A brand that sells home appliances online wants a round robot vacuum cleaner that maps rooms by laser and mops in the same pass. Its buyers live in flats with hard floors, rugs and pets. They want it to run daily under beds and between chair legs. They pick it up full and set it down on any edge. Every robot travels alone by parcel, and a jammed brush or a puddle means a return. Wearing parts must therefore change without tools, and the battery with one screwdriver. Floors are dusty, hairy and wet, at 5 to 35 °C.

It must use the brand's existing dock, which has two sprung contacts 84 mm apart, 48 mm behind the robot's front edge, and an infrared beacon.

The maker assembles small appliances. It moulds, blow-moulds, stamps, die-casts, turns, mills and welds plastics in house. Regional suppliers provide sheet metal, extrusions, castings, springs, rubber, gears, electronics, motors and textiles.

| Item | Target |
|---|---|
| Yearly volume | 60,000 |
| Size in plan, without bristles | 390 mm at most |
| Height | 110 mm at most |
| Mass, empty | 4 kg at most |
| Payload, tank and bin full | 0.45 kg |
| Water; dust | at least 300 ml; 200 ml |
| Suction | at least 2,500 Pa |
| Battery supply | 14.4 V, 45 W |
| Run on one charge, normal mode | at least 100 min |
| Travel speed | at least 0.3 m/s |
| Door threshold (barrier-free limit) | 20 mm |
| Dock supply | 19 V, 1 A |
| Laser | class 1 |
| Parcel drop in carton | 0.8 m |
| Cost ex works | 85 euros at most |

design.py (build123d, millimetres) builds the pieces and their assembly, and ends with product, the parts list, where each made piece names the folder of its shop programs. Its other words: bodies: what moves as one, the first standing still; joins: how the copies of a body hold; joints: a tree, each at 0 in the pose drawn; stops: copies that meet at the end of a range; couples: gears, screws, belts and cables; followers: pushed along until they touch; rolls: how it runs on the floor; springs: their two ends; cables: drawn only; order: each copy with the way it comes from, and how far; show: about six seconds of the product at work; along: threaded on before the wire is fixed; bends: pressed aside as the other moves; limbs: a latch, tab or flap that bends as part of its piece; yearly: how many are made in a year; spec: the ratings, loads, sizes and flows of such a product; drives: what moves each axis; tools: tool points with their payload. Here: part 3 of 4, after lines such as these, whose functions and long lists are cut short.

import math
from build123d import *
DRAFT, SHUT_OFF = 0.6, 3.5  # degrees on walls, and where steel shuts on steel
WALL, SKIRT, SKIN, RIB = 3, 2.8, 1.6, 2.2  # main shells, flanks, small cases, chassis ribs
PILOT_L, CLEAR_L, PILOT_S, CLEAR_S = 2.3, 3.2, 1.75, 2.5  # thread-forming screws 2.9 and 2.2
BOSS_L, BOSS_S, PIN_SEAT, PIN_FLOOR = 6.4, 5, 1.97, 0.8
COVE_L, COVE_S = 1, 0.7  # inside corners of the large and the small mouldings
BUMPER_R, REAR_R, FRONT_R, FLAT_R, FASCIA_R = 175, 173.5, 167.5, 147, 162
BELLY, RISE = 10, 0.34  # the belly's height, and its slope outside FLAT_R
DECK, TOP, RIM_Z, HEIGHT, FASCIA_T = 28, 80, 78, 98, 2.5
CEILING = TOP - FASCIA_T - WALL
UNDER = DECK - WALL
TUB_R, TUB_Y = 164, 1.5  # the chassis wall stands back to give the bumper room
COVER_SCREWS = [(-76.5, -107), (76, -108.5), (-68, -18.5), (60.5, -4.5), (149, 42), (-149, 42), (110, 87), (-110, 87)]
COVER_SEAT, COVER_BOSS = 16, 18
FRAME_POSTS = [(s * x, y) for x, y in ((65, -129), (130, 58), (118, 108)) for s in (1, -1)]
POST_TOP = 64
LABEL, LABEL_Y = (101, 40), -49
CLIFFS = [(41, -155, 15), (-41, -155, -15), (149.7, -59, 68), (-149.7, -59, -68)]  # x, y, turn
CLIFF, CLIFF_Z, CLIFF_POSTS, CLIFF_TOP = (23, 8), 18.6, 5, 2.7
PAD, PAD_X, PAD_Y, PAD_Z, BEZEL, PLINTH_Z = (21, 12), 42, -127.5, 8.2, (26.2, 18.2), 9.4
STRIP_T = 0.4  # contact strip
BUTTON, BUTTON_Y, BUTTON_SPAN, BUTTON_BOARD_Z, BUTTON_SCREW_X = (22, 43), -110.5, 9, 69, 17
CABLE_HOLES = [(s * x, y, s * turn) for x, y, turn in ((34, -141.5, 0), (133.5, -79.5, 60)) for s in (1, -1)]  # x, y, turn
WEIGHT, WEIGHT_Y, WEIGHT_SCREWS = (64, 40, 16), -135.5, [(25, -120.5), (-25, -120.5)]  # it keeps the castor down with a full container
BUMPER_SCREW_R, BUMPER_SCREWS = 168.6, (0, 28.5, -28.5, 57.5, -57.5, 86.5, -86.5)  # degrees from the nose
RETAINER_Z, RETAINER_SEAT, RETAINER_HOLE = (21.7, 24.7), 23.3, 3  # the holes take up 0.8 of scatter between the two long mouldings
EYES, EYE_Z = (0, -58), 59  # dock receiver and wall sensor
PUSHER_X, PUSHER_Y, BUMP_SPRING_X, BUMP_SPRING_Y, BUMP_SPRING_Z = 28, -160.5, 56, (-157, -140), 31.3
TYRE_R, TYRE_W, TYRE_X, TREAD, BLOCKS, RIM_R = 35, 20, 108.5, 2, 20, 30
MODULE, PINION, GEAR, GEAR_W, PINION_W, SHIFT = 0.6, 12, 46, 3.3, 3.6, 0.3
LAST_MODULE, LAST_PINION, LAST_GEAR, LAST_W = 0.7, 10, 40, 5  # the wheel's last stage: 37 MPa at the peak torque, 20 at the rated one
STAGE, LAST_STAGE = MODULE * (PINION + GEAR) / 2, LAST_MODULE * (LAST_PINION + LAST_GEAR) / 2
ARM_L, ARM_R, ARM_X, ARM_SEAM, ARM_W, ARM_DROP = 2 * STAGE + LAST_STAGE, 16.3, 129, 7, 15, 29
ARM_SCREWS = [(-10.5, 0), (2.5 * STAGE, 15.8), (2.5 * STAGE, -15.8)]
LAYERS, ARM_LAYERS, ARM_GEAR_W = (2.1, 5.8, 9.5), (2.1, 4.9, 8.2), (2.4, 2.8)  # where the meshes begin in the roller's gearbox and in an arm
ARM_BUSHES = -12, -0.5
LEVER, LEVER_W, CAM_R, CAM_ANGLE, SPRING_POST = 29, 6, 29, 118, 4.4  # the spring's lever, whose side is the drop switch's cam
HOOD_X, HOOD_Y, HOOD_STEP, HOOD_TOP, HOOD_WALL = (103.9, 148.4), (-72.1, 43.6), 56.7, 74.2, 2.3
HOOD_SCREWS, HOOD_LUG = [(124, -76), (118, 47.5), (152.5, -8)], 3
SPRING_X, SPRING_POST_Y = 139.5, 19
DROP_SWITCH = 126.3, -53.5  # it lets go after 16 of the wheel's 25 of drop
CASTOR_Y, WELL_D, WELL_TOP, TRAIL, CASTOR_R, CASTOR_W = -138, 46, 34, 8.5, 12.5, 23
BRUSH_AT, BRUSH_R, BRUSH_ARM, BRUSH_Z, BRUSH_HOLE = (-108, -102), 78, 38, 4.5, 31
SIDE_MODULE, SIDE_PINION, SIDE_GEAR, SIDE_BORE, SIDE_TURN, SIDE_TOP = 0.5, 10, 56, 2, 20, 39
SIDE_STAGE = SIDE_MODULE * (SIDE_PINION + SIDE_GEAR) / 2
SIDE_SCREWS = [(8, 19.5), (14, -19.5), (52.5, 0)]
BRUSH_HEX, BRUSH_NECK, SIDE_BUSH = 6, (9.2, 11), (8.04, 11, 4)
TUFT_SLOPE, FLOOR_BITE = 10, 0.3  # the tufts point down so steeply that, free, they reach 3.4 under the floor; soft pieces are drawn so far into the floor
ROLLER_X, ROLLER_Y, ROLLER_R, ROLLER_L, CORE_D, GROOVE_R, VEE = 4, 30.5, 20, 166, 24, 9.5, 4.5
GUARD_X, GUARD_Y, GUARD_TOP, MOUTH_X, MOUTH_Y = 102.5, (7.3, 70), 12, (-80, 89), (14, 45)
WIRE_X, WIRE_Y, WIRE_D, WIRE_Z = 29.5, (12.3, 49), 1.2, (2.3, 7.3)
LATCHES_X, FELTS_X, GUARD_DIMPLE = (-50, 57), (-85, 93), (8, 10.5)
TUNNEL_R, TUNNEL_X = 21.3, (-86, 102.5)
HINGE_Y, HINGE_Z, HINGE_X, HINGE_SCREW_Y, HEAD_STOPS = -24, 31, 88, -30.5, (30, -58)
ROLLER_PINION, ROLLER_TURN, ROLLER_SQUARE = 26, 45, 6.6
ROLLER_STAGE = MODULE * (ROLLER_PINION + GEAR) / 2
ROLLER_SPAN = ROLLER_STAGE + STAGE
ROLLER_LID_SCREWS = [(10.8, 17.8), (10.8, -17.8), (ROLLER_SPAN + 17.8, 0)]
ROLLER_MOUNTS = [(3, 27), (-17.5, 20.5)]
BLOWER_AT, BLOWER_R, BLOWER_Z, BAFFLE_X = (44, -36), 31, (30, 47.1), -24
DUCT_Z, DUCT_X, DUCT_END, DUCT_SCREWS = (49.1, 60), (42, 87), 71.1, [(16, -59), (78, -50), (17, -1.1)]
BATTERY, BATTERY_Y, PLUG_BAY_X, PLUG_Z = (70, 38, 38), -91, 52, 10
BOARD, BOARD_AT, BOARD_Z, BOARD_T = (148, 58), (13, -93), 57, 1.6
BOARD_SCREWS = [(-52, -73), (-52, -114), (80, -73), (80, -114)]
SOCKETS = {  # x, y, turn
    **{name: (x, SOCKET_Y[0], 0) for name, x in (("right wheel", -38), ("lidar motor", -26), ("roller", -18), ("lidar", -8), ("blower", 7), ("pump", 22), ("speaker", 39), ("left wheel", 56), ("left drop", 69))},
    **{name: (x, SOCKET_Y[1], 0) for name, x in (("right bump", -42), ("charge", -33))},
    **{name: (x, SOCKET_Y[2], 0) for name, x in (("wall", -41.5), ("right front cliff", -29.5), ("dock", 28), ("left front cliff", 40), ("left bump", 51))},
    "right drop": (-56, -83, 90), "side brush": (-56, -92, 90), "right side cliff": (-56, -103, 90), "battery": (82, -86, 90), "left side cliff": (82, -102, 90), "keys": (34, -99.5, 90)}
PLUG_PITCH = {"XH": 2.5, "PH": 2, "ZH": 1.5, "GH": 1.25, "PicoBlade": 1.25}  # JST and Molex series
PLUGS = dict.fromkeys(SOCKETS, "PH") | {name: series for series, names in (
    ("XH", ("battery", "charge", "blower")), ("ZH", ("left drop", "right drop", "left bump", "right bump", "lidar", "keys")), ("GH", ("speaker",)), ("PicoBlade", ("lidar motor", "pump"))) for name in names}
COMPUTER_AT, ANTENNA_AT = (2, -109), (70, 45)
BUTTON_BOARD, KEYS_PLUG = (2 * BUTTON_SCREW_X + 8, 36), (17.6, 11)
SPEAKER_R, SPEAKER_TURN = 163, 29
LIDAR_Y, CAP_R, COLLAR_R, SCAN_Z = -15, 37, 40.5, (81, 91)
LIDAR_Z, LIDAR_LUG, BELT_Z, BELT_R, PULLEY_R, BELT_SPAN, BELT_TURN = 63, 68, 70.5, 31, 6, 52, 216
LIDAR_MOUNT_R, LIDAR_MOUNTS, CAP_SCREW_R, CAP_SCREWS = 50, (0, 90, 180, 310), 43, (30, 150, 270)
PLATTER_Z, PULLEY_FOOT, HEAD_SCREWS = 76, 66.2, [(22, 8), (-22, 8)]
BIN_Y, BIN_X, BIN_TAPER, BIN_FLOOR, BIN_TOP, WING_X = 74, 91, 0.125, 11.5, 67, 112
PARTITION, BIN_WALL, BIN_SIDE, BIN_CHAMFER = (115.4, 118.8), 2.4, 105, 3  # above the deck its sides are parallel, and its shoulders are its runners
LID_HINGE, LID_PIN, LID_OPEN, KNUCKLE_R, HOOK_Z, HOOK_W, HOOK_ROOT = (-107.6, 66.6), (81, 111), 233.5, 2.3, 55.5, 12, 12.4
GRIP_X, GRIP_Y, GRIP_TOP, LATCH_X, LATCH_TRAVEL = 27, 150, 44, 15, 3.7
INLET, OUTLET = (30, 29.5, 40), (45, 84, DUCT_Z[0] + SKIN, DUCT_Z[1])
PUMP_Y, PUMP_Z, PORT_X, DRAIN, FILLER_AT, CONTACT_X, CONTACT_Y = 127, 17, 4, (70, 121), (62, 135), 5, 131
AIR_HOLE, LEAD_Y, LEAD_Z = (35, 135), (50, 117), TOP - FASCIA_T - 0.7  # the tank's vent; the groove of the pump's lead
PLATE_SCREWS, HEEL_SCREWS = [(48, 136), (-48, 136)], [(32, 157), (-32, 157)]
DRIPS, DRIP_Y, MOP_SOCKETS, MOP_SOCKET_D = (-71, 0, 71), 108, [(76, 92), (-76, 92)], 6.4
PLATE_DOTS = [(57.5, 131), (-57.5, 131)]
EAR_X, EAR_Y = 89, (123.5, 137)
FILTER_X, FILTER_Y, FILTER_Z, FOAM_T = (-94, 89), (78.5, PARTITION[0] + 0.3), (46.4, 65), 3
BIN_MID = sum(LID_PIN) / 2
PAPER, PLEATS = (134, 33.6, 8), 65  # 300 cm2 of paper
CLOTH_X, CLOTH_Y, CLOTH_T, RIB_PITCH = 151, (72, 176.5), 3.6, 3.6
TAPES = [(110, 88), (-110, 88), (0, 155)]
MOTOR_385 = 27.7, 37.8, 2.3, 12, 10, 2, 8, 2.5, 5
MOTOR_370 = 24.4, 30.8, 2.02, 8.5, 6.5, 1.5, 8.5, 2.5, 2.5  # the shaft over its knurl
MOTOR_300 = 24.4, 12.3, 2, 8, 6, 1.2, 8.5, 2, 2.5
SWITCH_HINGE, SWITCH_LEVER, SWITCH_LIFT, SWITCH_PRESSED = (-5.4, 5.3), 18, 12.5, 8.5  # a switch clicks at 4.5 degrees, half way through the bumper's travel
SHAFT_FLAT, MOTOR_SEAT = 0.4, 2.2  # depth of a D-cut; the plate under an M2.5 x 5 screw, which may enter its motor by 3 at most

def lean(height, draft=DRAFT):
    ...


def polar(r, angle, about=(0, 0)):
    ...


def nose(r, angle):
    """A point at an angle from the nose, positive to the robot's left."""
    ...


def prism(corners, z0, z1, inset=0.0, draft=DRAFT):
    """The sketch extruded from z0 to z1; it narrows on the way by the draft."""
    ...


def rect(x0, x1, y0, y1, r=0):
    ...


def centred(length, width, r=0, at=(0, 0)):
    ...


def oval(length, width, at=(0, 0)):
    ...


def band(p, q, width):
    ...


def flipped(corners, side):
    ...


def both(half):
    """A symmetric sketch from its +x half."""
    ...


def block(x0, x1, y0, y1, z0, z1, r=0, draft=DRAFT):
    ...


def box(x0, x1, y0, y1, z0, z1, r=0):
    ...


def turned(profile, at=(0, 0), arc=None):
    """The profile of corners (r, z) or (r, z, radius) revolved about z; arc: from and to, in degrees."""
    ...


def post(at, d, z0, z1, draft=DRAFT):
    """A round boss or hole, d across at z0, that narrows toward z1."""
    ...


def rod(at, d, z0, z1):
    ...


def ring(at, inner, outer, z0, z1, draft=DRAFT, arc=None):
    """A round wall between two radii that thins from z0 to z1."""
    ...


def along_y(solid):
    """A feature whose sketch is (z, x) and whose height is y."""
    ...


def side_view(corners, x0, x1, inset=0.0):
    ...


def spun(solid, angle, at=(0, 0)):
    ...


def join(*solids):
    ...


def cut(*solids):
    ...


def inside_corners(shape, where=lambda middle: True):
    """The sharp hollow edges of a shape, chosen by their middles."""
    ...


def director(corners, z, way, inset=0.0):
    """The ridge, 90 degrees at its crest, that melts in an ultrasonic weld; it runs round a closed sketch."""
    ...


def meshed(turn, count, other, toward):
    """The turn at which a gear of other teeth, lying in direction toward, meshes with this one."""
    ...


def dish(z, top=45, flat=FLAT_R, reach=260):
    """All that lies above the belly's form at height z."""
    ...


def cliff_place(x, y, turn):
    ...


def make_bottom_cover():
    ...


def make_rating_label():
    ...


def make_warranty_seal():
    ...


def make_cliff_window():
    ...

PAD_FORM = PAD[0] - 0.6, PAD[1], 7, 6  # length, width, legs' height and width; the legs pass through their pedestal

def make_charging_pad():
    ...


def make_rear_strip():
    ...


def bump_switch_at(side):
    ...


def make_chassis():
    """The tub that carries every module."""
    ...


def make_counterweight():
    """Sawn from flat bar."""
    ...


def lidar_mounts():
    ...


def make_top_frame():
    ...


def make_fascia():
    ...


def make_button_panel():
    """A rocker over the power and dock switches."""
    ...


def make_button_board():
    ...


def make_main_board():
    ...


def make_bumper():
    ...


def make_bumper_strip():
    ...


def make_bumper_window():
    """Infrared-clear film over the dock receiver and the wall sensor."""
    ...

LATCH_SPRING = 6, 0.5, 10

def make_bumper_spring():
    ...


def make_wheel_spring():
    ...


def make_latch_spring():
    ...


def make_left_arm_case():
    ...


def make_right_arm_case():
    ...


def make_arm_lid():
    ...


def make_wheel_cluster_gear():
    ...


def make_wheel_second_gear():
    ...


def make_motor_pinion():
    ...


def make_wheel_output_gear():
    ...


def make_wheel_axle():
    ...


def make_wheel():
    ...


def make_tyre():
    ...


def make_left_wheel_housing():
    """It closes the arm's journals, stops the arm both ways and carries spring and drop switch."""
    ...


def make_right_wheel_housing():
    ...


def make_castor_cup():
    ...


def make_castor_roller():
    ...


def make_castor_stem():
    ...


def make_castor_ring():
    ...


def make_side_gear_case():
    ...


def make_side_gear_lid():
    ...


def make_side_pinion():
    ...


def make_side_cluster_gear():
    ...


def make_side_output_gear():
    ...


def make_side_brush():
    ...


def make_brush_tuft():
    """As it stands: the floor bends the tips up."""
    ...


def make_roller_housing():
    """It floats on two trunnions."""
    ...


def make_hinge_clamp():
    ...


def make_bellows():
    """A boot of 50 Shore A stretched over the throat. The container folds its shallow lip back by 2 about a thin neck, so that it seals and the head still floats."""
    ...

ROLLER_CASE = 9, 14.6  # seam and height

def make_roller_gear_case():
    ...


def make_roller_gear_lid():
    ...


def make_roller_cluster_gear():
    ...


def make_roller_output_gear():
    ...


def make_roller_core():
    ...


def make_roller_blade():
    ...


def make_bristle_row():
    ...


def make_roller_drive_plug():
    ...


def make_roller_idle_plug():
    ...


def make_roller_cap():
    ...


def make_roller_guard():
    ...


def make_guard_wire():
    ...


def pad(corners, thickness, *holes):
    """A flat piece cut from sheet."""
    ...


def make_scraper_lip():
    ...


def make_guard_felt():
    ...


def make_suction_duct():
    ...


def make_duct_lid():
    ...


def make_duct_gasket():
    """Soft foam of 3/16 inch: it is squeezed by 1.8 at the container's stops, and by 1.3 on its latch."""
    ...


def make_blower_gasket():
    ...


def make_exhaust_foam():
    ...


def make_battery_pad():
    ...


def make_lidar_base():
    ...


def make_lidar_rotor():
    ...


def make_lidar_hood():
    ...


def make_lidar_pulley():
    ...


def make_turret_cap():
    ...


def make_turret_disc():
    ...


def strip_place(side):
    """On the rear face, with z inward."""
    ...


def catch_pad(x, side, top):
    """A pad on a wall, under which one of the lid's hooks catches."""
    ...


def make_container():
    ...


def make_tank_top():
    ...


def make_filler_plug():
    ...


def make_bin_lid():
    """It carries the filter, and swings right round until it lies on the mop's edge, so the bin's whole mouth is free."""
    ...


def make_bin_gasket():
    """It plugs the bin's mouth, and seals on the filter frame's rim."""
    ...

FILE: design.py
def make_inlet_flap():
    """Glued along its top edge; the air lifts it, and it keeps the dust in when the container is out."""
    return pad(centred(2 * INLET[0] + 4, INLET[2] - INLET[1] + 8, 1), 0.5)


def filter_plan():
    return rect(*FILTER_X, *FILTER_Y, 2)


def paper_at():
    return FILTER_X[0] + 1.7 + PAPER[0] / 2, sum(FILTER_Y) / 2


def filter_outlet():
    return block(OUTLET[0] - 0.2, OUTLET[1] + 0.2, BIN_Y, BIN_Y + 8, FILTER_Z[1] + 1, OUTLET[2], 0, SHUT_OFF)


def make_filter_frame():
    """The paper is glued in above its grid, and the washable foam is pushed in below. The clean air crosses the paper's top to the outlet."""
    (low, high), floor, (x, y) = FILTER_Z, OUTLET[2], paper_at()
    end, pitch = x + PAPER[0] / 2 + 0.1, PAPER[0] / 6
    with BuildPart() as tray:
        join(prism(filter_plan(), high, low), *[catch_pad(wall, side, high) for wall, side in zip(FILTER_X, (-1, 1))],
             *[block(wall - side, wall + side * 2.2, BIN_MID + s * (HOOK_W / 2 + 0.15), BIN_MID + s * (HOOK_W / 2 + 1.6), high, HOOK_Z) for wall, side in zip(FILTER_X, (-1, 1)) for s in (1, -1)])  # cheeks centre it on the lid's hooks
        cut(prism(filter_plan(), high + 1, floor, 1.4), prism(filter_plan(), low - 1, low + FOAM_T, 1.7))
        join(*[block(end, end + 1.6, FILTER_Y[0] + 1, FILTER_Y[1] - 1, floor - 0.5, z) for z in (floor + PAPER[2], low)])
        fillet(inside_corners(tray.part, lambda p: end + 1 < p.X < FILTER_X[1] - 1 and p.Z > floor - 0.1), COVE_S)
        cut(filter_outlet(), *[prism(centred(pitch - 2, PAPER[1] - 3, 1, (x + pitch * (k - 2.5), y)), low, floor + 1, 0, 0) for k in range(6)])
    return tray.part


def make_foam_filter():
    return pad(centred(PAPER[0] + 1.2, FILTER_Y[1] - FILTER_Y[0] - 2, 1), FOAM_T)


def make_filter_gasket():
    """It seals the frame's open side round the container's outlet; the lid's gasket closes the top."""
    half, high = (OUTLET[1] - OUTLET[0]) / 2, FILTER_Z[1] - OUTLET[2] - 0.5
    return pad([(-half - 4, -5, 1), (half + 4, -5, 1), (half + 4, high), (half, high), (half, 0, 1), (-half, 0, 1), (-half, high), (-half - 4, high)], 3)


def latch_recess(inset=0.0):
    return block(inset - 13, 13 - inset, 164 + inset, 180, BIN_TOP + 1, GRIP_TOP + 3.8 + LATCH_SPRING[2] + inset, 0, SHUT_OFF)


def make_latch():
    """It tapers as its pocket does, and runs there with 0.1 of play a side."""
    low, high, ledge = GRIP_TOP + 2 + LATCH_TRAVEL, BIN_TOP, GRIP_TOP + 2 + LATCH_SPRING[2]
    plan = both([(18.15, 161.52, 0.5), (18.15, 169.88, 0.5), (LATCH_X + 0.1, 169.88), (LATCH_X + 0.1, 172, 1)])
    # it rides under the rear skirt on a 35 degree ramp and clicks up with 0.8 to spare; the slope of its catching face then draws the container in
    hook = [(162.2, high - 1), (169.6, high - 1), (169.55, high + 2.7), (168.9, high + 5.6), (168.2, high + 5.6), (162.25, high + 1.5)]
    with BuildPart() as latch:
        join(prism(plan, high, low))
        cut(latch_recess(), block(-15.6, 15.6, 160, 168, low - 1, ledge), block(-13, 13, 160, 170.3, low - 1, ledge))
        join(*[side_view(hook, s * 10, s * 16) & block(s * 13.05, s * (LATCH_X - 0.05), 150, 175, high - 1, 80) for s in (1, -1)], post((0, 166), 4, ledge + 1, ledge - 2.2))
    return latch.part


def make_channel_plate():
    """It closes the water channels under the container: from the tank's drain to the pump, and from the pump to three drip holes."""
    low = BIN_FLOOR - 2
    plan = both([(BIN_X - 0.4, BIN_Y + 0.7, 2), (BIN_X + 4.4, 116, 3), (EAR_X, 120), (EAR_X, EAR_Y[1], 1), (EAR_X - 6, EAR_Y[1], 1), (EAR_X - 6, 123), (44, 142, 10)])
    ways = [((DRIPS[0] - 1.5, DRIP_Y), (DRIPS[2] + 1.5, DRIP_Y)), ((-PORT_X, DRIP_Y), (-PORT_X, PUMP_Y + 1.5)),
            ((DRAIN[0] + 1.5, DRAIN[1]), (PORT_X - 1.2, DRAIN[1])), ((PORT_X, DRAIN[1] - 1.2), (PORT_X, PUMP_Y + 1.5))]
    w, end, near = 2.3, PUMP_Y + 3.8, PORT_X - 2.3  # the welds lie so far from the channels' middles
    feed = [(DRAIN[0] + 3.8, DRAIN[1] - w), (DRAIN[0] + 3.8, DRAIN[1] + w), (PORT_X + w, DRAIN[1] + w), (PORT_X + w, end), (near, end), (near, DRAIN[1] - w)]
    drip = [(DRIPS[0] - 3.8, DRIP_Y - w), (DRIPS[2] + 3.8, DRIP_Y - w), (DRIPS[2] + 3.8, DRIP_Y + w), (-near, DRIP_Y + w), (-near, end), (-PORT_X - w, end), (-PORT_X - w, DRIP_Y + w), (DRIPS[0] - 3.8, DRIP_Y + w)]
    with BuildPart() as plate:
        join(prism(plan, low, BIN_FLOOR, 0, 0), *[prism(band(p, q, 6), low - 0.5, low + 0.5, 0, 0) for p, q in ways], *[post((x, DRIP_Y), 4, low, low - 0.8, 20) for x in DRIPS],
             director(feed, BIN_FLOOR, 1), director(drip, BIN_FLOOR, 1), director(rect(-84, 84, 78, 101, 3), BIN_FLOOR, 1))
        cut(*[prism(band(p, q, 2.4), low + 0.9, 15, 0, 0) for p, q in ways], *[rod((x, DRIP_Y), 1, 5, 15) for x in DRIPS], *[rod(p, CLEAR_S, 5, 15) for p in PLATE_SCREWS], *[rod(p, MOP_SOCKET_D, 5, 15) for p in MOP_SOCKETS], *[rod(p, 1.9, 5, 15) for p in PLATE_DOTS],
            box(-83, 83, 77, 100, 5, low + 0.4, 3))
    return plate.part


def heel_plan():
    return both([(37, 143.5, 3), (31, 171.5, 3), (12, REAR_R + 0.6, 60)])


def make_heel():
    """The gridded tray under the container's grip."""
    low, floor = BIN_FLOOR - 1.8, BIN_FLOOR - 0.2
    plan = heel_plan()
    with BuildPart() as heel:
        join(prism(plan, 20, low, 0, 3))
        cut(prism(plan, 21, floor, 1.6, 3))
        ribs = [block(x - 0.7, x + 0.7, 140, 180, floor - 0.5, 21) for x in (-15, 0, 15)] + [block(-40, 40, 159.3, 160.7, floor - 0.5, 21)]
        join(*[rib & prism(plan, 20, low, 0.8, 3) for rib in ribs])
        fillet(inside_corners(heel.part), COVE_S)
        join(*[post(p, 7.4, 15, low) for p in HEEL_SCREWS],
             *[prism(flipped(band(polar(3, -35, HEEL_SCREWS[0]), polar(8, -35, HEEL_SCREWS[0]), 1.4), s), 16, low) for s in (1, -1)])
        cut(dish(floor).cut(box(-GRIP_X + 0.4, GRIP_X - 0.4, GRIP_Y + 0.4, 180, 0, 30), *[rod(p, 7.6, 0, 15) for p in HEEL_SCREWS]), *[rod(p, CLEAR_S, 5, 20) for p in HEEL_SCREWS], *[post(p, 4.8, 5, 13) for p in HEEL_SCREWS],
            *[rod(p, BOSS_S + 1.2, 15, 25) for p in HEEL_SCREWS])
    return heel.part


def cloth_shape(inset, z0, z1):
    y0, y1 = CLOTH_Y
    with BuildSketch(Plane.XY.offset(z0), mode=Mode.PRIVATE) as shape:
        with BuildLine():
            x, back = CLOTH_X - inset, y0 + 25 - inset / 2
            Polyline((-x + 2, back), (-x, y0 + 12), (-x + 5, y0 + inset), (x - 5, y0 + inset), (x, y0 + 12), (x - 2, back))
            ThreePointArc((x - 2, back), (0, y1 - inset), (-x + 2, back))
        make_face()
        fillet(shape.vertices(), 7 - inset / 2)
    return Solid.extrude(shape.sketch.face(), (0, 0, z1 - z0))


MOP_Z = CLOTH_T + 0.5


def mop_clips():
    """Lying spring arms, whose barbs ride over the channel plate's ears at the rear and into its two sockets in front; each lets go at about 8 N.

    Inner face, root, tip, the barb's width, and the arm's top."""
    x, y = MOP_SOCKETS[0]
    return (EAR_X + 0.1, *EAR_Y, 4, BIN_FLOOR - 0.2), (x - MOP_SOCKET_D / 2 + 0.4, y - 11.5, y + 1.3, 2.6, BIN_FLOOR - 2.2)


def barb_span(tip, width):
    """The barb's post tapers to its width, so that its core shuts on leaning faces."""
    flare = lean(BIN_FLOOR - MOP_Z, SHUT_OFF)
    return block(-100, 100, tip - width - flare, tip + flare, MOP_Z, BIN_FLOOR + 3, 0, SHUT_OFF)


def make_mop_plate():
    top, under = MOP_Z + 2.6, BIN_FLOOR - 2
    with BuildPart() as plate:
        join(cloth_shape(3, MOP_Z, top + 1.6))
        cut(cloth_shape(4.6, top, top + 3), *[prism(oval(10, 6, (x, DRIP_Y)), 0, 10, 0, 0) for x in DRIPS])
        join(*[block(s * 60, s * 61.5, 125.5, 132, top - 0.5, under) for s in (1, -1)], post((0, 165), 4, top - 0.5, BIN_FLOOR - 1.9),
             *[block(s * 85.5, s * 87, 80, 135, top - 0.5, under) for s in (1, -1)])
        for s in (1, -1):
            for inner, root, tip, width, high in mop_clips():
                outer = inner + 1.5
                barb = [(MOP_Z, inner + 0.1), (BIN_FLOOR - 0.1, inner), (BIN_FLOOR + 0.5, inner - 0.8), (BIN_FLOOR + 0.8, inner - 0.8), (BIN_FLOOR + 2.4, inner + 0.2), (BIN_FLOOR + 2.4, outer - 0.1), (MOP_Z, outer)]
                cut(box(s * (inner - 1.5), s * (outer + 1.5), root, tip + 1.5, 0, top + 0.1))
                join(block(s * inner, s * (outer + 1.5), root - 2.9, root, top - 0.5, high), block(s * (inner + 0.1), s * (outer - 0.02), root - 1, tip - width + 0.2, MOP_Z, high),
                     along_y(prism([(z, s * v) for z, v in barb], tip - width - 1, tip + 1, 0, 0)) & barb_span(tip, width))
    return plate.part


def make_hook_tape():
    return pad(centred(56, 16, 3), 0.5)


# ======================================================================== bought parts
def make_mop_cloth():
    """As it stands: free, it is 4.6 thick, so the floor presses its pile in by 1, with about 4 N."""
    y0, y1 = CLOTH_Y
    with BuildPart() as cloth:
        join(cloth_shape(0, 0.3, CLOTH_T))
        cut(cloth_shape(2.6, 0, 1.2))
        pile = cloth_shape(3.2, -2, 2)
        join(*[side_view([(y, 1.5), (y + 0.3, -FLOOR_BITE, 0.9), (y + 2.5, -FLOOR_BITE, 0.9), (y + 2.8, 1.5)], -160, 160) & pile for y in (y0 + 3.6 + k * RIB_PITCH for k in range(int((y1 - y0 - 7) / RIB_PITCH)))])
    return cloth.part


def can(motor, encoder=False):
    d, length, shaft, _, boss, boss_h, screws, thread, terminal = motor
    with BuildPart() as body:
        join(turned([(0, boss_h), (boss / 2, boss_h), (boss / 2, 0), (d / 2, 0, 0.9), (d / 2, 3 - length), (d / 2 - 0.5, 3 - length), (d / 2 - 0.5, -length), (0, -length)]))
        join(*[prism(centred(0.5, 2.6, 0, (s * d / 3, 0)), 1 - length, -length - terminal, 0, 0) for s in (1, -1)])
        if encoder:  # Hall board with its plug
            join(rod((0, 0), d - 2, -length - 1.6, -length + 0.1), box(-11.5, -7.5, -6, 6, -length - 5, -length - 1), box(7, 9, -2, 2, -length - 4, -length - 1))
        cut(rod((0, 0), shaft + 0.04, -length - 2 if encoder else -3, 5), *[rod((0, s * screws), thread, -4, 1) for s in (1, -1)])
    return body.part


def spindle(motor, flat=None, encoder=False):
    _, length, d, reach, *_ = motor
    with BuildPart() as shaft:
        join(turned([(0, reach), (d / 2 - 0.2, reach), (d / 2, reach - 0.2), (d / 2, -length - 3 if encoder else -2.9), (0, -length - 3 if encoder else -2.9)]))
        if flat:
            cut(box(d / 2 - SHAFT_FLAT, d, -d, d, flat, reach + 1))
        if encoder:  # eight-pole magnet
            join(rod((0, 0), 13, -length - 4.6, -length - 2.1))
    return shaft.part


def make_blower():
    low, high = BLOWER_Z
    with BuildPart() as scroll:
        join(rod((0, 0), 2 * BLOWER_R, low, high), box(-44.8, 0, 9.6, BLOWER_R - 0.1, low, high), rod((0, 0), 32, 17, low + 1))
        cut(rod((0, 0), 2 * BLOWER_R - 3, low + 1.5, high - 1.5), box(-50, 0, 11.1, BLOWER_R - 1.6, low + 1.5, high - 1.5), rod((0, 0), 24, 40, 50), rod((0, 0), 3.04, 22, 35))
    return scroll.part


def make_impeller():
    low, high = BLOWER_Z
    with BuildPart() as fan:
        join(rod((0, 0), 3, 22.1, low + 7), rod((0, 0), 50, low + 2.3, low + 3.3), ring((0, 0), 12, 25, high - 3.3, high - 2.3, 0), *[spun(prism(band((11, 0), (18, -16), 1), low + 3, high - 3, 0, 0), 40 * k) for k in range(9)])
    return fan.part


def make_battery():
    length, width, height = BATTERY
    with BuildPart() as pack:  # four 18650 cells and their protection board in a sleeve, with a keyed five-way plug
        join(side_view(centred(width, height, 9.4, (0, height / 2)), -length / 2, length / 2), box(length / 2 - 1, length / 2 + 6, -7.5, 7.5, 3, PLUG_Z))
    return pack.part


def make_pump():
    with BuildPart() as pump:
        join(prism(centred(17, 17, 4), 0, 14, 0, 0), rod((0, 0), 16.6, 14, 38), *[rod((s * PORT_X, 0), 3, -5, 1) for s in (1, -1)],
             *[prism(centred(0.5, 2, 0, (s * CONTACT_X, CONTACT_Y - PUMP_Y)), 37, 40.5, 0, 0) for s in (1, -1)])
    return pump.part


def make_hepa_filter():
    length, width, height = PAPER
    pitch = (length - 3) / PLEATS
    with BuildPart() as pack:
        join(prism(centred(length, width, 0.5), 0, height, 0, 0))
        cut(*[along_y(prism([(z, x - 0.7), (z, x + 0.7), (tip, x)], 1 - width / 2, width / 2 - 1, 0, 0))
              for k in range(PLEATS) for z, tip, x in ((-0.1, height - 0.4, (k - PLEATS / 2 + 0.25) * pitch), (height + 0.1, 0.4, (k - PLEATS / 2 + 0.75) * pitch))])
    return pack.part


def make_scan_head():
    with BuildPart() as head:  # board, laser, line camera, receiving coil and slotted light gate
        join(rod((0, 0), 56, 0, 1.2), box(-17, 17, -16, -4, 1, 15, 2), along_y(rod((10, -9), 8, -24, -15)), along_y(rod((10, 11), 5.5, -24, -15)), ring((0, 0), 5.5, 7.5, -8.5, 0.5, 0), box(-3, 3, 20.6, 27.4, -10, 0.5))
        cut(box(-4, 4, 22.4, 25.4, -11, -6), *[rod(p, CLEAR_S, -1, 2) for p in HEAD_SCREWS])
    return head.part


def make_coil_board():
    with BuildPart() as board:  # sending coil and data receiver
        join(rod((0, 0), 26, 0, 1), ring((0, 0), 3, 4.8, 0.5, 8, 0), rod((0, 0), 3, 0.5, 5))
    return board.part


def make_lidar_belt():
    slant = math.degrees(math.acos((BELT_R - PULLEY_R) / BELT_SPAN))
    big, small = [polar(BELT_R, s * slant) for s in (1, -1)], [polar(PULLEY_R, s * slant, (BELT_SPAN, 0)) for s in (1, -1)]
    with BuildPart() as belt:
        with BuildLine() as path:
            ThreePointArc(big[0], (-BELT_R, 0), big[1])
            Line(big[1], small[1])
            ThreePointArc(small[1], (BELT_SPAN + PULLEY_R, 0), small[0])
            Line(small[0], big[0])
        with BuildSketch(Plane(path.line @ 0, z_dir=path.line % 0)):
            Circle(1)
        sweep()
    return belt.part


def sleeve(bore, outside, length):
    with BuildPart() as part:
        Cylinder(outside / 2, length, align=(Align.CENTER, Align.CENTER, Align.MIN))
        Hole(bore / 2)
    return part.part


def dowel(d, length):
    with BuildPart() as pin:
        Cylinder(d / 2, length, align=(Align.CENTER, Align.CENTER, Align.MIN))
        chamfer(pin.edges().filter_by(GeomType.CIRCLE), d / 10)
    return pin.part


def screw(d, length, head, high, pointed=True):
    tip = [(0.1 * d, -length), (d / 2, 0.8 * d - length)] if pointed else [(d / 2 - 0.3, -length), (d / 2, 0.3 - length)]
    with BuildPart() as part:
        join(turned([(0, -length), *tip, (d / 2, 0), (head / 2, 0), (head / 2, high / 2), (head / 3.1, high), (0, high)]))
        cut(*[spun(prism(centred(head / 2, head / 8), high / 2.5, high + 1, 0, 0), a) for a in (0, 90)])
    return part.part


def make_switch_case():
    with BuildPart() as case:
        join(box(-6.4, 6.4, -1.5, 5, 0, 5.8, 0.4), *[box(x - 0.25, x + 0.25, -5, -1, 2.3, 3.5) for x in (-5.08, 0, 5.08)], box(-6.2, -5.5, 4.5, 5.6, 1.3, 4.5))
        cut(*[rod((s * 3.25, 0), 2, -1, 7) for s in (1, -1)])
    return case.part

def make_switch_lever():
    with BuildPart() as lever:
        join(box(0, SWITCH_LEVER, -0.1, 0.15, 1.3, 4.5))
    return lever.part


def make_tact_body():
    with BuildPart() as body:
        join(box(-3, 3, -3, 3, 0, 3.5), *[box(s * 2.5, s * 4.5, y - 0.35, y + 0.35, 0, 0.3) for s in (1, -1) for y in (-2.25, 2.25)])
        cut(rod((0, 0), 3.6, 2.25, 5))
    return body.part


def make_tact_button():
    with BuildPart() as button:
        join(rod((0, 0), 3.5, 2.5, 5))
    return button.part


def make_cliff_sensor():
    with BuildPart() as sensor:
        join(prism(oval(16, 5), CLIFF_TOP - 0.8, CLIFF_TOP, 0, 0), *[rod((s * 2.2, 0), 2.4, 1.3, 2) for s in (1, -1)], box(-0.4, 0.4, -2, 2, 1.1, 2))
        cut(*[rod((s * CLIFF_POSTS, 0), 1.6, 0, 4) for s in (1, -1)])
    return sensor.part


def make_antenna():
    return pad(centred(9, 26, 1), 0.3)


def make_vent_membrane():
    return pad(oval(8, 8), 0.2)


def make_eye():
    with BuildPart() as eye:  # a sensor in its slide-in holder
        join(box(-7, 7, -3.5, 3.5, -5, 5), along_y(rod((0, 0), 5, -4.6, -3)))
        cut(*[box(s * 4.98, s * 8, -1.65, 1.65, -6, 6) for s in (1, -1)])
    return eye.part


def make_speaker():
    with BuildPart() as speaker:
        join(turned([(0, -0.9), (4, -0.5), (5, -1.2), (12, -0.4), (12, 0), (14, 0), (14, -1.6), (12, -1.6), (11, -3.2), (6.75, -3.2), (6.75, -5), (0, -5)]))
    return speaker.part


def make_contact_rivet():
    with BuildPart() as rivet:
        join(turned([(0, -4), (1.5, -4), (1.5, 0), (3, 0), (2.4, 0.35), (0, 0.35)]))
    return rivet.part


def make_contact_block():
    with BuildPart() as contacts:
        join(box(-9, 9, -3, 3, -4, 0), *[turned([(0, -5.15), (1, -5.15, 0.9), (1, -3), (0, -3)], (s * CONTACT_X, 0)) for s in (1, -1)])
    return contacts.part


# ======================================================================== places
SIDES = {"left": 1, "right": -1}
UP, DOWN = Location(), Rot(180, 0, 0)


def facing(origin, z_dir, x_dir=(0, 1, 0)):
    return Plane(origin, x_dir, z_dir).location


def on(frame, at, z, turn=0):
    return frame * Pos(*at, z) * Rot(0, 0, turn)


ARMS = [facing((s * ARM_X, -ARM_L, TYRE_R), (s, 0, 0)) for s in (1, -1)]
WHEELS = [facing((s * TYRE_X, 0, TYRE_R), (s, 0, 0)) for s in (1, -1)]
SIDE_BOX = Pos(*BRUSH_AT) * Rot(0, 0, SIDE_TURN)
BRUSH = Pos(*BRUSH_AT) * Rot(0, 0, -90)
TO_MOTOR = 0, *polar(1, 180 - ROLLER_TURN)
ROLLER_BOX = facing((TUNNEL_X[0], ROLLER_Y, ROLLER_R), (-1, 0, 0), TO_MOTOR)
ROLLER = Pos(ROLLER_X, ROLLER_Y, ROLLER_R)
ROLLER_CAP = facing((MOUTH_X[1], ROLLER_Y, ROLLER_R), (1, 0, 0))
CASTOR, LIDAR = Pos(0, CASTOR_Y), Pos(0, LIDAR_Y)
BELT = LIDAR * Rot(0, 0, BELT_TURN)
SIDE_MOTOR = on(SIDE_BOX, (2 * SIDE_STAGE, 0), SIDE_TOP + SKIN) * DOWN
ROLLER_MOTOR = on(ROLLER_BOX, (ROLLER_SPAN, 0), 0)
LIDAR_MOTOR = on(BELT, (BELT_SPAN, 0), LIDAR_Z)
SWITCHES = [*[facing((s * DROP_SWITCH[0], DROP_SWITCH[1], HOOD_STEP + 2.9 * (1 - s)), (0, 0, s), (0, -1, 0)) for s in (1, -1)],
            Pos(*bump_switch_at(1), DECK) * Rot(0, 0, 180), Pos(*bump_switch_at(-1), DECK + 5.8) * DOWN]
SWITCH_STATE = SWITCH_PRESSED, SWITCH_PRESSED, 0, 0
TACTS = [Pos(0, BUTTON_Y + s * BUTTON_SPAN, BUTTON_BOARD_Z) for s in (-1, 1)]
SPEAKER = Rot(0, 0, SPEAKER_TURN) * facing((SPEAKER_R, 0, DECK + 20), (1, 0, 0))
EYE_PLACES = [Rot(0, 0, a) * Pos(0, 1.8 - TUB_R + TUB_Y * math.cos(math.radians(a)), EYE_Z) for a in EYES]
SECOND_TURN = meshed(0, LAST_GEAR, LAST_PINION, 180)
FIRST_TURN = meshed(SECOND_TURN, GEAR, PINION, 180)
SIDE_OUT_TURN = 30 - SIDE_TURN
SIDE_MID_TURN = meshed(SIDE_OUT_TURN, SIDE_GEAR, SIDE_PINION, 0)
ROLLER_MID_TURN = meshed(0, GEAR, ROLLER_PINION, 0)
ROTORS = [*[on(a, (0, 0), 0, meshed(FIRST_TURN, GEAR, PINION, 180)) for a in ARMS], on(ROLLER_MOTOR, (0, 0), 0, meshed(ROLLER_MID_TURN, GEAR, PINION, 0))]


def motor_screws(motor, size, plate=MOTOR_SEAT):
    return [on(motor, (0, s * size[6]), plate) for s in (1, -1)]


SCREWS = {  # kind: {where: places}
    "Screw 2.9x9.5": {
        "cover": [Pos(*p, COVER_SEAT) * DOWN for p in COVER_SCREWS],
        "frame": [Pos(*p, POST_TOP - 2) * DOWN for p in FRAME_POSTS],
        "left housing": [Pos(*p, DECK + HOOD_LUG) for p in HOOD_SCREWS], "right housing": [Pos(*p, DECK + HOOD_LUG) for p in flipped(HOOD_SCREWS, -1)],
        "hinge": [Pos(s * HINGE_X, HINGE_SCREW_Y, HINGE_Z + 4.4) for s in (1, -1)],
        "board": [Pos(*p, BOARD_Z + BOARD_T) for p in BOARD_SCREWS], "duct": [Pos(*p, DUCT_Z[0] + 2) for p in DUCT_SCREWS],
        "lidar": [Pos(*p, LIDAR_LUG - 3) * DOWN for p in lidar_mounts()], "roller case": [on(ROLLER_BOX, p, 2) for p in ROLLER_MOUNTS]},
    "Screw 2.9x19": {"side box": [on(SIDE_BOX, p, SIDE_TOP + SKIN) for p in SIDE_SCREWS]},
    "Screw 2.9x25": {"weight": [Pos(*p, WELL_TOP + 2.5 + WEIGHT[2]) for p in WEIGHT_SCREWS]},
    "Screw 2.2x9.5": {
        "bumper": [Pos(*nose(BUMPER_SCREW_R, a), RETAINER_SEAT) * DOWN for a in BUMPER_SCREWS],
        "left arm": [on(ARMS[0], p, ARM_SEAM + 4.5) for p in ARM_SCREWS], "right arm": [on(ARMS[1], p, ARM_SEAM + 4.5) for p in ARM_SCREWS],
        "roller lid": [on(ROLLER_BOX, p, ROLLER_CASE[0] + 2.5) for p in ROLLER_LID_SCREWS], "scan head": [on(LIDAR, p, PLATTER_Z - SKIN) * DOWN for p in HEAD_SCREWS],
        "heel": [Pos(*p, 13) * DOWN for p in HEEL_SCREWS]},
    "Screw 2.2x6.5": {
        "cap": [on(LIDAR, polar(CAP_SCREW_R, a), LIDAR_LUG - 2) * DOWN for a in CAP_SCREWS],
        "buttons": [Pos(s * BUTTON_SCREW_X, BUTTON_Y, BUTTON_BOARD_Z - BOARD_T) * DOWN for s in (1, -1)], "channel plate": [Pos(*p, BIN_FLOOR - 2) * DOWN for p in PLATE_SCREWS]},
    "Screw M2.5x5": {  # the motors' screws are set with threadlocker
        "left motor": motor_screws(ARMS[0], MOTOR_385), "right motor": motor_screws(ARMS[1], MOTOR_385),
        "roller motor": motor_screws(ROLLER_MOTOR, MOTOR_385), "side motor": motor_screws(SIDE_MOTOR, MOTOR_370)},
    "Screw M2x4": {"lidar motor": motor_screws(LIDAR_MOTOR, MOTOR_300, SKIN)},
}


def screwed(kind, shape):
    return [place * shape for places in SCREWS[kind].values() for place in places]


def copies(shape, places):
    return [place * shape for place in places]


if __name__ == "__main__":
    assembly = Compound(children=[
        Location() * make_chassis(),  # Chassis-1
        Location() * make_bottom_cover(),  # Bottom cover-1
        Pos(0, LABEL_Y, BELLY) * make_rating_label(),  # Rating label-1
        Pos(*FRAME_POSTS[1], UNDER - 0.2) * make_warranty_seal(),  # Warranty seal-1
        *copies(make_cliff_window(), [cliff_place(*c) * Pos(0, 0, CLIFF_Z) for c in CLIFFS]),  # Cliff window
        *copies(make_cliff_sensor(), [cliff_place(*c) * Pos(0, 0, CLIFF_Z) for c in CLIFFS]),  # Cliff sensor
        *copies(make_charging_pad(), [Pos(s * PAD_X, PAD_Y, PAD_Z) for s in (1, -1)]),  # Charging pad
        Pos(0, WEIGHT_Y, WELL_TOP + 2.5) * make_counterweight(),  # Counterweight-1
        Location() * make_top_frame(),  # Top frame-1
        Pos(0, 0, TOP - FASCIA_T) * make_fascia(),  # Fascia-1
        Pos(0, BUTTON_Y) * make_button_panel(),  # Button panel-1
        Pos(0, BUTTON_Y, BUTTON_BOARD_Z - BOARD_T) * make_button_board(),  # Button board-1
        *copies(make_tact_body(), TACTS),  # Key switch
        *copies(make_tact_button(), TACTS),  # Key switch button
        Pos(*BOARD_AT, BOARD_Z) * make_main_board(),  # Main board-1
        Pos(*ANTENNA_AT, DUCT_Z[1] + SKIN) * make_antenna(),  # Antenna-1
        Pos(0, BATTERY_Y, BELLY + WALL) * make_battery(),  # Battery-1
        Pos(0, BATTERY_Y - 2, BELLY + WALL + BATTERY[2] - 0.5) * make_battery_pad(),  # Battery pad-1
        SPEAKER * make_speaker(),  # Loudspeaker-1
        EYE_PLACES[0] * make_eye(),  # Dock receiver-1
        EYE_PLACES[1] * make_eye(),  # Wall sensor-1
        Location() * make_bumper(),  # Bumper-1
        Location() * make_bumper_strip(),  # Bumper strip-1
        Location() * make_bumper_window(),  # Bumper window-1
        *copies(make_bumper_spring(), [facing((s * BUMP_SPRING_X, BUMP_SPRING_Y[0], BUMP_SPRING_Z), (0, 1, 0), (1, 0, 0)) for s in (1, -1)]),  # Bumper spring
        *copies(make_switch_case(), SWITCHES),  # Microswitch
        *copies(make_switch_lever(), [on(p, SWITCH_HINGE, 0, SWITCH_LIFT - a) for p, a in zip(SWITCHES, SWITCH_STATE)]),  # Microswitch lever
        Location() * make_left_wheel_housing(),  # Left wheel housing-1
        Location() * make_right_wheel_housing(),  # Right wheel housing-1
        ARMS[0] * make_left_arm_case(),  # Left arm case-1
        ARMS[1] * make_right_arm_case(),  # Right arm case-1
        *copies(make_arm_lid(), ARMS),  # Arm lid
        *copies(can(MOTOR_385, True), ARMS),  # Wheel motor
        *copies(spindle(MOTOR_385, LAYERS[0], True), ROTORS[:2]),  # Wheel motor shaft
        *copies(make_motor_pinion(), [on(rotor, (0, 0), LAYERS[0]) for rotor in ROTORS]),  # Motor pinion
        *copies(make_wheel_cluster_gear(), [on(a, (STAGE, 0), ARM_LAYERS[0], FIRST_TURN) for a in ARMS]),  # Wheel cluster gear
        *copies(make_wheel_second_gear(), [on(a, (2 * STAGE, 0), ARM_LAYERS[1], SECOND_TURN) for a in ARMS]),  # Wheel second gear
        *copies(make_wheel_output_gear(), [on(a, (ARM_L, 0), ARM_LAYERS[2]) for a in ARMS]),  # Wheel output gear
        *copies(make_wheel_axle(), [on(a, (ARM_L, 0), 0) for a in ARMS]),  # Wheel axle
        *copies(dowel(2, 14), [*[on(a, (k * STAGE, 0), PIN_FLOOR + 0.05) for a in ARMS for k in (1, 2)], on(ROLLER_BOX, (ROLLER_STAGE, 0), 0.2)]),  # Gear pin
        *copies(sleeve(5.04, 9, 5), [*[on(a, (ARM_L, 0), z) for a in ARMS for z in ARM_BUSHES], ROLLER_CAP]),  # Bush
        *copies(make_wheel(), WHEELS),  # Wheel
        *copies(make_tyre(), WHEELS),  # Tyre
        *copies(make_wheel_spring(), [facing((s * SPRING_X, SPRING_POST / 2 - ARM_L, TYRE_R + LEVER), (0, 1, 0), (1, 0, 0)) for s in (1, -1)]),  # Wheel spring
        CASTOR * make_castor_cup(),  # Castor cup-1
        CASTOR * make_castor_stem(),  # Castor stem-1
        CASTOR * make_castor_ring(),  # Castor ring-1
        CASTOR * facing((0, TRAIL, CASTOR_R), (1, 0, 0)) * make_castor_roller(),  # Castor roller-1
        CASTOR * facing((-16, TRAIL, CASTOR_R), (1, 0, 0)) * dowel(3, 32),  # Castor pin-1
        SIDE_BOX * make_side_gear_case(),  # Side gear case-1
        SIDE_BOX * make_side_gear_lid(),  # Side gear lid-1
        SIDE_MOTOR * can(MOTOR_370),  # Side brush motor-1
        SIDE_MOTOR * spindle(MOTOR_370),  # Side brush motor shaft-1
        on(SIDE_BOX, (2 * SIDE_STAGE, 0), DECK + 5.3, meshed(SIDE_MID_TURN, SIDE_GEAR, SIDE_PINION, 0)) * make_side_pinion(),  # Side pinion-1
        on(SIDE_BOX, (SIDE_STAGE, 0), DECK + 8.7, SIDE_MID_TURN) * DOWN * make_side_cluster_gear(),  # Side cluster gear-1
        on(SIDE_BOX, (0, 0), 0, SIDE_OUT_TURN) * make_side_output_gear(),  # Side output gear-1
        on(SIDE_BOX, (SIDE_STAGE, 0), DECK + 0.1) * dowel(2, 12),  # Side gear pin-1
        on(SIDE_BOX, (0, 0), DECK + SKIN - SIDE_BUSH[2]) * sleeve(*SIDE_BUSH),  # Side bush-1
        BRUSH * make_side_brush(),  # Side brush-1
        *copies(make_brush_tuft(), [BRUSH * Rot(0, 0, 120 * k) for k in range(3)]),  # Brush tuft
        Location() * make_roller_housing(),  # Roller housing-1
        *copies(make_hinge_clamp(), [Pos(s * HINGE_X, HINGE_SCREW_Y, HINGE_Z + 2.4) for s in (1, -1)]),  # Hinge clamp
        Plane.ZX.location * make_bellows(),  # Bellows-1
        ROLLER_BOX * make_roller_gear_case(),  # Roller gear case-1
        ROLLER_BOX * make_roller_gear_lid(),  # Roller gear lid-1
        ROLLER_MOTOR * can(MOTOR_385),  # Roller motor-1
        ROTORS[2] * spindle(MOTOR_385, LAYERS[0]),  # Roller motor shaft-1
        on(ROLLER_BOX, (ROLLER_STAGE, 0), LAYERS[0], ROLLER_MID_TURN) * make_roller_cluster_gear(),  # Roller cluster gear-1
        ROLLER_BOX * make_roller_output_gear(),  # Roller output gear-1
        ROLLER * make_roller_core(),  # Roller core-1
        *copies(make_roller_blade(), [ROLLER * Rot(a, 0, 0) for a in (0, 180)]),  # Roller blade
        *copies(make_bristle_row(), [ROLLER * Rot(a, 0, 0) for a in (90, 270)]),  # Bristle row
        facing((ROLLER_X - ROLLER_L / 2, ROLLER_Y, ROLLER_R), (-1, 0, 0), TO_MOTOR) * make_roller_drive_plug(),  # Roller drive plug-1
        ROLLER * facing((ROLLER_L / 2, 0, 0), (1, 0, 0)) * make_roller_idle_plug(),  # Roller idle plug-1
        ROLLER_CAP * Pos(0, 0, -9.2) * dowel(5, 14),  # Roller pin-1
        ROLLER_CAP * make_roller_cap(),  # Roller cap-1
        Location() * make_roller_guard(),  # Roller guard-1
        *copies(make_guard_wire(), [Pos(ROLLER_X + s * WIRE_X, 0) for s in (1, -1)]),  # Guard wire
        facing((sum(MOUTH_X) / 2, 51, 3.2), (0, 1, 0), (1, 0, 0)) * make_scraper_lip(),  # Scraper lip-1
        *copies(make_guard_felt(), [Pos(x, 56, 1.68 + 14 * 6.9 / 24) * Rot(math.degrees(math.atan2(6.9, 24)) + 180, 0, 0) for x in FELTS_X]),  # Guard felt
        Pos(*BLOWER_AT) * make_blower(),  # Blower-1
        Pos(*BLOWER_AT) * make_impeller(),  # Blower impeller-1
        *copies(make_blower_gasket(), [Pos(*BLOWER_AT, z) for z in (DECK - 1, BLOWER_Z[1])]),  # Blower gasket
        facing((BAFFLE_X, -15.5, DECK + 9), (1, 0, 0)) * make_exhaust_foam(),  # Exhaust foam-1
        Location() * make_suction_duct(),  # Suction duct-1
        Location() * make_duct_lid(),  # Duct lid-1
        facing((sum(DUCT_X) / 2, DUCT_END, sum(OUTLET[2:]) / 2), (0, 1, 0), (1, 0, 0)) * make_duct_gasket(),  # Duct gasket-1
        LIDAR * make_lidar_base(),  # Lidar base-1
        LIDAR * make_lidar_rotor(),  # Lidar rotor-1
        LIDAR * make_lidar_hood(),  # Lidar hood-1
        on(LIDAR, (0, 0), PLATTER_Z) * make_scan_head(),  # Scan head-1
        on(LIDAR, (0, 0), LIDAR_Z + SKIN) * make_coil_board(),  # Coil board-1
        on(LIDAR, (0, 0), 66) * sleeve(23.9, 32, 7),  # Lidar bearing outer-1
        on(LIDAR, (0, 0), 66) * sleeve(20, 23.8, 7),  # Lidar bearing inner-1
        LIDAR_MOTOR * can(MOTOR_300),  # Lidar motor-1
        LIDAR_MOTOR * spindle(MOTOR_300, PULLEY_FOOT - LIDAR_Z),  # Lidar motor shaft-1
        on(BELT, (BELT_SPAN, 0), 0) * make_lidar_pulley(),  # Lidar pulley-1
        on(BELT, (0, 0), BELT_Z) * make_lidar_belt(),  # Lidar belt-1
        LIDAR * make_turret_cap(),  # Turret cap-1
        on(LIDAR, (0, 0), HEIGHT - 0.5) * make_turret_disc(),  # Turret disc-1
        Location() * make_container(),  # Container-1
        Location() * make_tank_top(),  # Tank top-1
        Pos(*FILLER_AT, BIN_TOP) * make_filler_plug(),  # Filler plug-1
        Location() * make_bin_lid(),  # Bin lid-1
        facing((LID_HINGE[0], LID_PIN[0], LID_HINGE[1]), (0, 1, 0), (1, 0, 0)) * dowel(2, LID_PIN[1] - LID_PIN[0]),  # Lid pin-1
        Pos(*AIR_HOLE, BIN_TOP - 0.2) * make_vent_membrane(),  # Vent membrane-1
        Pos(0, 0, BIN_TOP - 3) * make_bin_gasket(),  # Bin gasket-1
        facing((0, BIN_Y + BIN_WALL + lean(BIN_TOP - 1 - sum(INLET[1:]) / 2), sum(INLET[1:]) / 2 + 2), (0, 1, lean(1)), (1, 0, 0)) * make_inlet_flap(),  # Inlet flap-1
        Location() * make_filter_frame(),  # Filter frame-1
        Pos(*paper_at(), FILTER_Z[0]) * make_foam_filter(),  # Foam filter-1
        facing((sum(OUTLET[:2]) / 2, FILTER_Y[0] + lean(FILTER_Z[1] - OUTLET[2]), OUTLET[2]), (0, -1, -lean(1)), (1, 0, 0)) * make_filter_gasket(),  # Filter gasket-1
        Pos(*paper_at(), OUTLET[2]) * make_hepa_filter(),  # HEPA filter-1
        Location() * make_latch(),  # Latch-1
        Pos(0, 166, GRIP_TOP + 2) * make_latch_spring(),  # Latch spring-1
        Pos(0, PUMP_Y, PUMP_Z) * make_pump(),  # Water pump-1
        *copies(make_contact_rivet(), [Pos(s * CONTACT_X, CONTACT_Y, BIN_TOP + 2) for s in (1, -1)]),  # Pump contact
        Pos(0, CONTACT_Y, CEILING) * make_contact_block(),  # Spring contacts-1
        *copies(make_rear_strip(), [strip_place(s) for s in (1, -1)]),  # Rear strip
        Location() * make_channel_plate(),  # Channel plate-1
        Location() * make_heel(),  # Heel-1
        Location() * make_mop_plate(),  # Mop plate-1
        *copies(make_hook_tape(), [Pos(*p, CLOTH_T) for p in TAPES]),  # Hook tape
        Location() * make_mop_cloth(),  # Mop cloth-1
        *screwed("Screw 2.9x9.5", screw(2.9, 9.5, 5.5, 2.4)),  # Screw 2.9x9.5
        *screwed("Screw 2.9x19", screw(2.9, 19, 5.5, 2.4)),  # Screw 2.9x19
        *screwed("Screw 2.9x25", screw(2.9, 25, 5.5, 2.4)),  # Screw 2.9x25
        *screwed("Screw 2.2x9.5", screw(2.2, 9.5, 4.2, 1.8)),  # Screw 2.2x9.5
        *screwed("Screw 2.2x6.5", screw(2.2, 6.5, 4.2, 1.8)),  # Screw 2.2x6.5
        *screwed("Screw M2.5x5", screw(2.5, 5, 5, 2.1, False)),  # Screw M2.5x5
        *screwed("Screw M2x4", screw(2, 4, 4, 1.6, False)),  # Screw M2x4
    ])


# ======================================================================== harness
def spot(place, x=0.0, y=0.0, z=0.0):
    return list((place * Pos(x, y, z)).position)


def way(place, x=0.0, y=0.0, z=1.0):
    return [a - b for a, b in zip(spot(place, x, y, z), spot(place))]


def cable(d, colour, corners, body="frame", moving=1):
    """A cable through corners, bent at four diameters; its last few points ride on the body that it serves."""
    points, r = [Vector(*c) for c in corners], 4 * d
    stations = [(points[0], (points[1] - points[0]).normalized())]
    for before, corner, after in zip(points, points[1:], points[2:]):
        a, b = (corner - before).normalized(), (after - corner).normalized()
        half = math.radians(a.get_angle(b)) / 2
        arc = [(corner - a * r * math.tan(half), a), (corner + (b - a).normalized() * (r / math.cos(half) - r), (a + b).normalized()), (corner + b * r * math.tan(half), b)]
        arc = arc if half > 0.3 else arc[::2]
        stations += arc if (arc[0][0] - stations[-1][0]).length > 0.5 else arc[1:]
    stations.append((points[-1], (points[-1] - points[-2]).normalized()))
    return {"d": d, "finish": colour + " rubber",
            "through": [[body if k >= len(stations) - moving else "frame", [round(v, 2) for v in p], [round(v, 3) for v in t]] for k, (p, t) in enumerate(stations)]}


def rise(socket, level, offset=0):
    """Out of a socket of the main board, so many half pitches from its middle, up to the level at which the lead runs."""
    x, y, turn = SOCKETS[socket]
    return [(*polar(offset * PLUG_PITCH[PLUGS[socket]] / 2, turn, (x, y)), z) for z in (BOARD_Z + BOARD_T + 1, level)]


def onto(place, at, out, stub):
    """The last straight of a lead, which ends on a terminal."""
    return [spot(place, *[a + stub * b for a, b in zip(at, out)]), spot(place, *at)]


def wires(d, socket, level, waypoints, ends, **more):
    """Wires side by side, from the pins of a socket to their terminals."""
    return [cable(d, colour, [*rise(socket, level, s), *[(x + s * 0.55 * d, y + s * 0.55 * d, z) for x, y, z in waypoints], *end], **more)
            for colour, s, end in zip(("red", "black", "yellow", "blue", "green", "white"), range(1 - len(ends), len(ends), 2), ends)]


def tabs(place, motor, stub):
    return [onto(place, (s * motor[0] / 3, 0, 0.5 - motor[1] - motor[8]), (0, 0, -1), stub) for s in (1, -1)]


def switch_pins(place):
    return [onto(place, (x, -4.5, 2.9), (0, -1, 0), 7) for x in (-5.08, 0)]


HIGH, LOW, BELOW_DECK, GAP_Y = CEILING - 3, CEILING - 6, CLIFF_Z + CLIFF_TOP + 0.9, -56  # levels of the runs; the gap between the board and the LiDAR
PAD_LEG = PAD_X + PAD_FORM[0] / 2 - STRIP_T / 2
CLIFF_PASSES = [], [], *[[(s * 146, -61, BELOW_DECK)] for s in (1, -1)]  # the side sensors' leads pass inboard of their posts, out of the bumper's reach
CABLES = [
    *[cable(d, colour, [*rise("battery", HIGH, 2 * k), *[(BOARD_AT[0] + BOARD[0] / 2 + 10.5, BATTERY_Y + 2.5 * k, z) for z in (HIGH, 45)], *[(BATTERY[0] / 2 + 3, BATTERY_Y + 2.5 * k, z) for z in (45, BELLY + WALL + PLUG_Z)]])
      for k, (d, colour) in enumerate(((1.6, "red"), (1.6, "red"), (1, "yellow"), (1.6, "black"), (1.6, "black")), -2)],
    cable(1.3, "red", [*rise("charge", LOW, -1), *[(-PAD_LEG, PAD_Y, z) for z in (LOW, PAD_Z + PAD_FORM[2])]]),

    cable(1.3, "black", [*rise("charge", LOW, 1), *[(-24, PAD_Y, z) for z in (LOW, 56)], *[(PAD_LEG, PAD_Y, z) for z in (56, PAD_Z + PAD_FORM[2])]]),
    *[wire for (side, s), arm in zip(SIDES.items(), ARMS) for wire in wires(1.1, side + " wheel", HIGH, [], [
        [(s * 75.5 + 1.3 * k, -ARM_L - 9.5 + 0.5 * s * k, HIGH), *onto(arm, (-9.5, -1.8 * k, -MOTOR_385[1] - 5), (0, 0, -1), 10.7 - 1.3 * s * k)] for k in (-2.5, -1.5, -0.5, 0.5, 1.5, 2.5)], body=side + " arm", moving=4)],
    *wires(1.3, "roller", LOW, [(-18, GAP_Y, LOW), (-18, GAP_Y, 54), (-22, -25, 54)], tabs(ROLLER_MOTOR, MOTOR_385, 12), body="head", moving=4),
    *wires(1, "side brush", CEILING - 1.6, [], [[spot(SIDE_MOTOR, s * MOTOR_370[0] / 3, 0, -MOTOR_370[1] - 1.5)] for s in (-1, 1)]),
    *wires(1, "lidar motor", LOW, [(-26, GAP_Y - 2, LOW), (-26, GAP_Y - 2, 42.7)], tabs(LIDAR_MOTOR, MOTOR_300, 6)),
    *wires(1, "lidar", LOW, [(-8, GAP_Y, LOW), (-8, GAP_Y, 54)], [onto(LIDAR, (x, 0, LIDAR_Z + SKIN), (0, 0, -1), 10.6) for x in (-1.3, 0, 1.3)]),
    *wires(1.1, "blower", LOW, [(7, GAP_Y - 1, LOW), (7, GAP_Y - 1, 38)], [onto(Pos(*BLOWER_AT, 38) * Rot(0, 0, a), (BLOWER_R, 0, 0), (1, 0, 0), 10) for a in (184, 187, 190, 193)]),
    *wires(1, "pump", HIGH, [(62, -55, HIGH), (62, 40, HIGH), (0, LEAD_Y[0] - 7, HIGH), (0, LEAD_Y[0] + 1, HIGH), (0, LEAD_Y[0] + 10, LEAD_Z), (0, LEAD_Y[1], LEAD_Z)],
           [onto(Pos(0, CONTACT_Y, CEILING - 1), (s * 0.55, -3, 0), (0, -1, 0), 3) for s in (-1, 1)]),
    *[cable(1, colour, [(s * CONTACT_X, CONTACT_Y, z) for z in (PUMP_Z + 40, BIN_TOP - 2)], "container", 2) for colour, s in (("red", -1), ("black", 1))],  # cut 60 long, and soldered to the rivets before the tank top is welded on
    cable(1.1, "black", [*[(COMPUTER_AT[0] - 12, COMPUTER_AT[1] + 7, z) for z in (BOARD_Z + BOARD_T + 2.8, BUTTON_BOARD_Z - 3)], (30, -80, BUTTON_BOARD_Z - 3), (ANTENNA_AT[0], -40, BUTTON_BOARD_Z - 3),
                         *[(ANTENNA_AT[0], ANTENNA_AT[1] + y, DUCT_Z[1] + SKIN + 0.85) for y in (-25, -8)]]),
    *wires(1, "speaker", LOW, [(95, -45, LOW), (95, 50, LOW), (118, 66, 55)], [onto(SPEAKER, (s * 9, 0, -3.2), (0, 0, -1), 8) for s in (1, -1)]),
    *wires(1, "left drop", LOW, [], switch_pins(SWITCHES[0])), *wires(1, "right drop", LOW, [(-64, -71, LOW), (-98, -58, 64)], switch_pins(SWITCHES[1])),
    *wires(1, "left bump", LOW, [(43, -139, LOW)], switch_pins(SWITCHES[2])), *wires(1, "right bump", LOW, [(-43, -139, LOW)], switch_pins(SWITCHES[3])),
    *[cable(1.8, "grey", [*rise(socket, HIGH), *detour, (*hole[:2], HIGH), (*hole[:2], BELOW_DECK), *passes, (*sensor[:2], BELOW_DECK)])
      for socket, detour, hole, passes, sensor in zip(("left front cliff", "right front cliff", "left side cliff", "right side cliff"), ([], [], [], [(-85, -109, HIGH)]), CABLE_HOLES, CLIFF_PASSES, CLIFFS)],
    cable(1.8, "grey", [*rise("dock", LOW), (26, -138, LOW), *onto(EYE_PLACES[0], (0, 3.5, 0), (0, 1, 0), 10)]),
    cable(1.8, "grey", [*rise("wall", LOW), (-95, -116, LOW), *onto(EYE_PLACES[1], (0, 3.5, 0), (0, 1, 0), 14)]),
    *wires(0.9, "keys", BUTTON_BOARD_Z + 1.3, [], [[(KEYS_PLUG[0], BUTTON_Y + KEYS_PLUG[1] + y, BUTTON_BOARD_Z + 1.3)] for y in (-1.5, -0.5, 0.5, 1.5)]),
]


# ======================================================================== product
def made(name, material, finish, **more):
    return {name: {"folder": name.lower().replace(" ", "_"), "material": material, "finish": finish, **more}}


def bought(name, unit, material, finish, grams, **more):
    return {name: {"bought": unit, "material": material, "finish": finish, "grams": grams, **more}}


def motor(name, unit, size, grams):
    taps = [{"male": False, "d": size[7], "pitch": 0.45 if size[7] > 2 else 0.4, "from": [0, s * size[6], 0], "to": [0, s * size[6], -3]} for s in (1, -1)]
    return bought(name, unit, "steel", "zinc steel", grams, threads=taps) | bought(name + " shaft", unit, "steel", "steel", 1 if name == "Wheel motor" else 0.25)


def n(name, *numbers):
    return [f"{name}-{k}" for k in numbers or (1,)]


def ones(*names):
    return [name + "-1" for name in names]
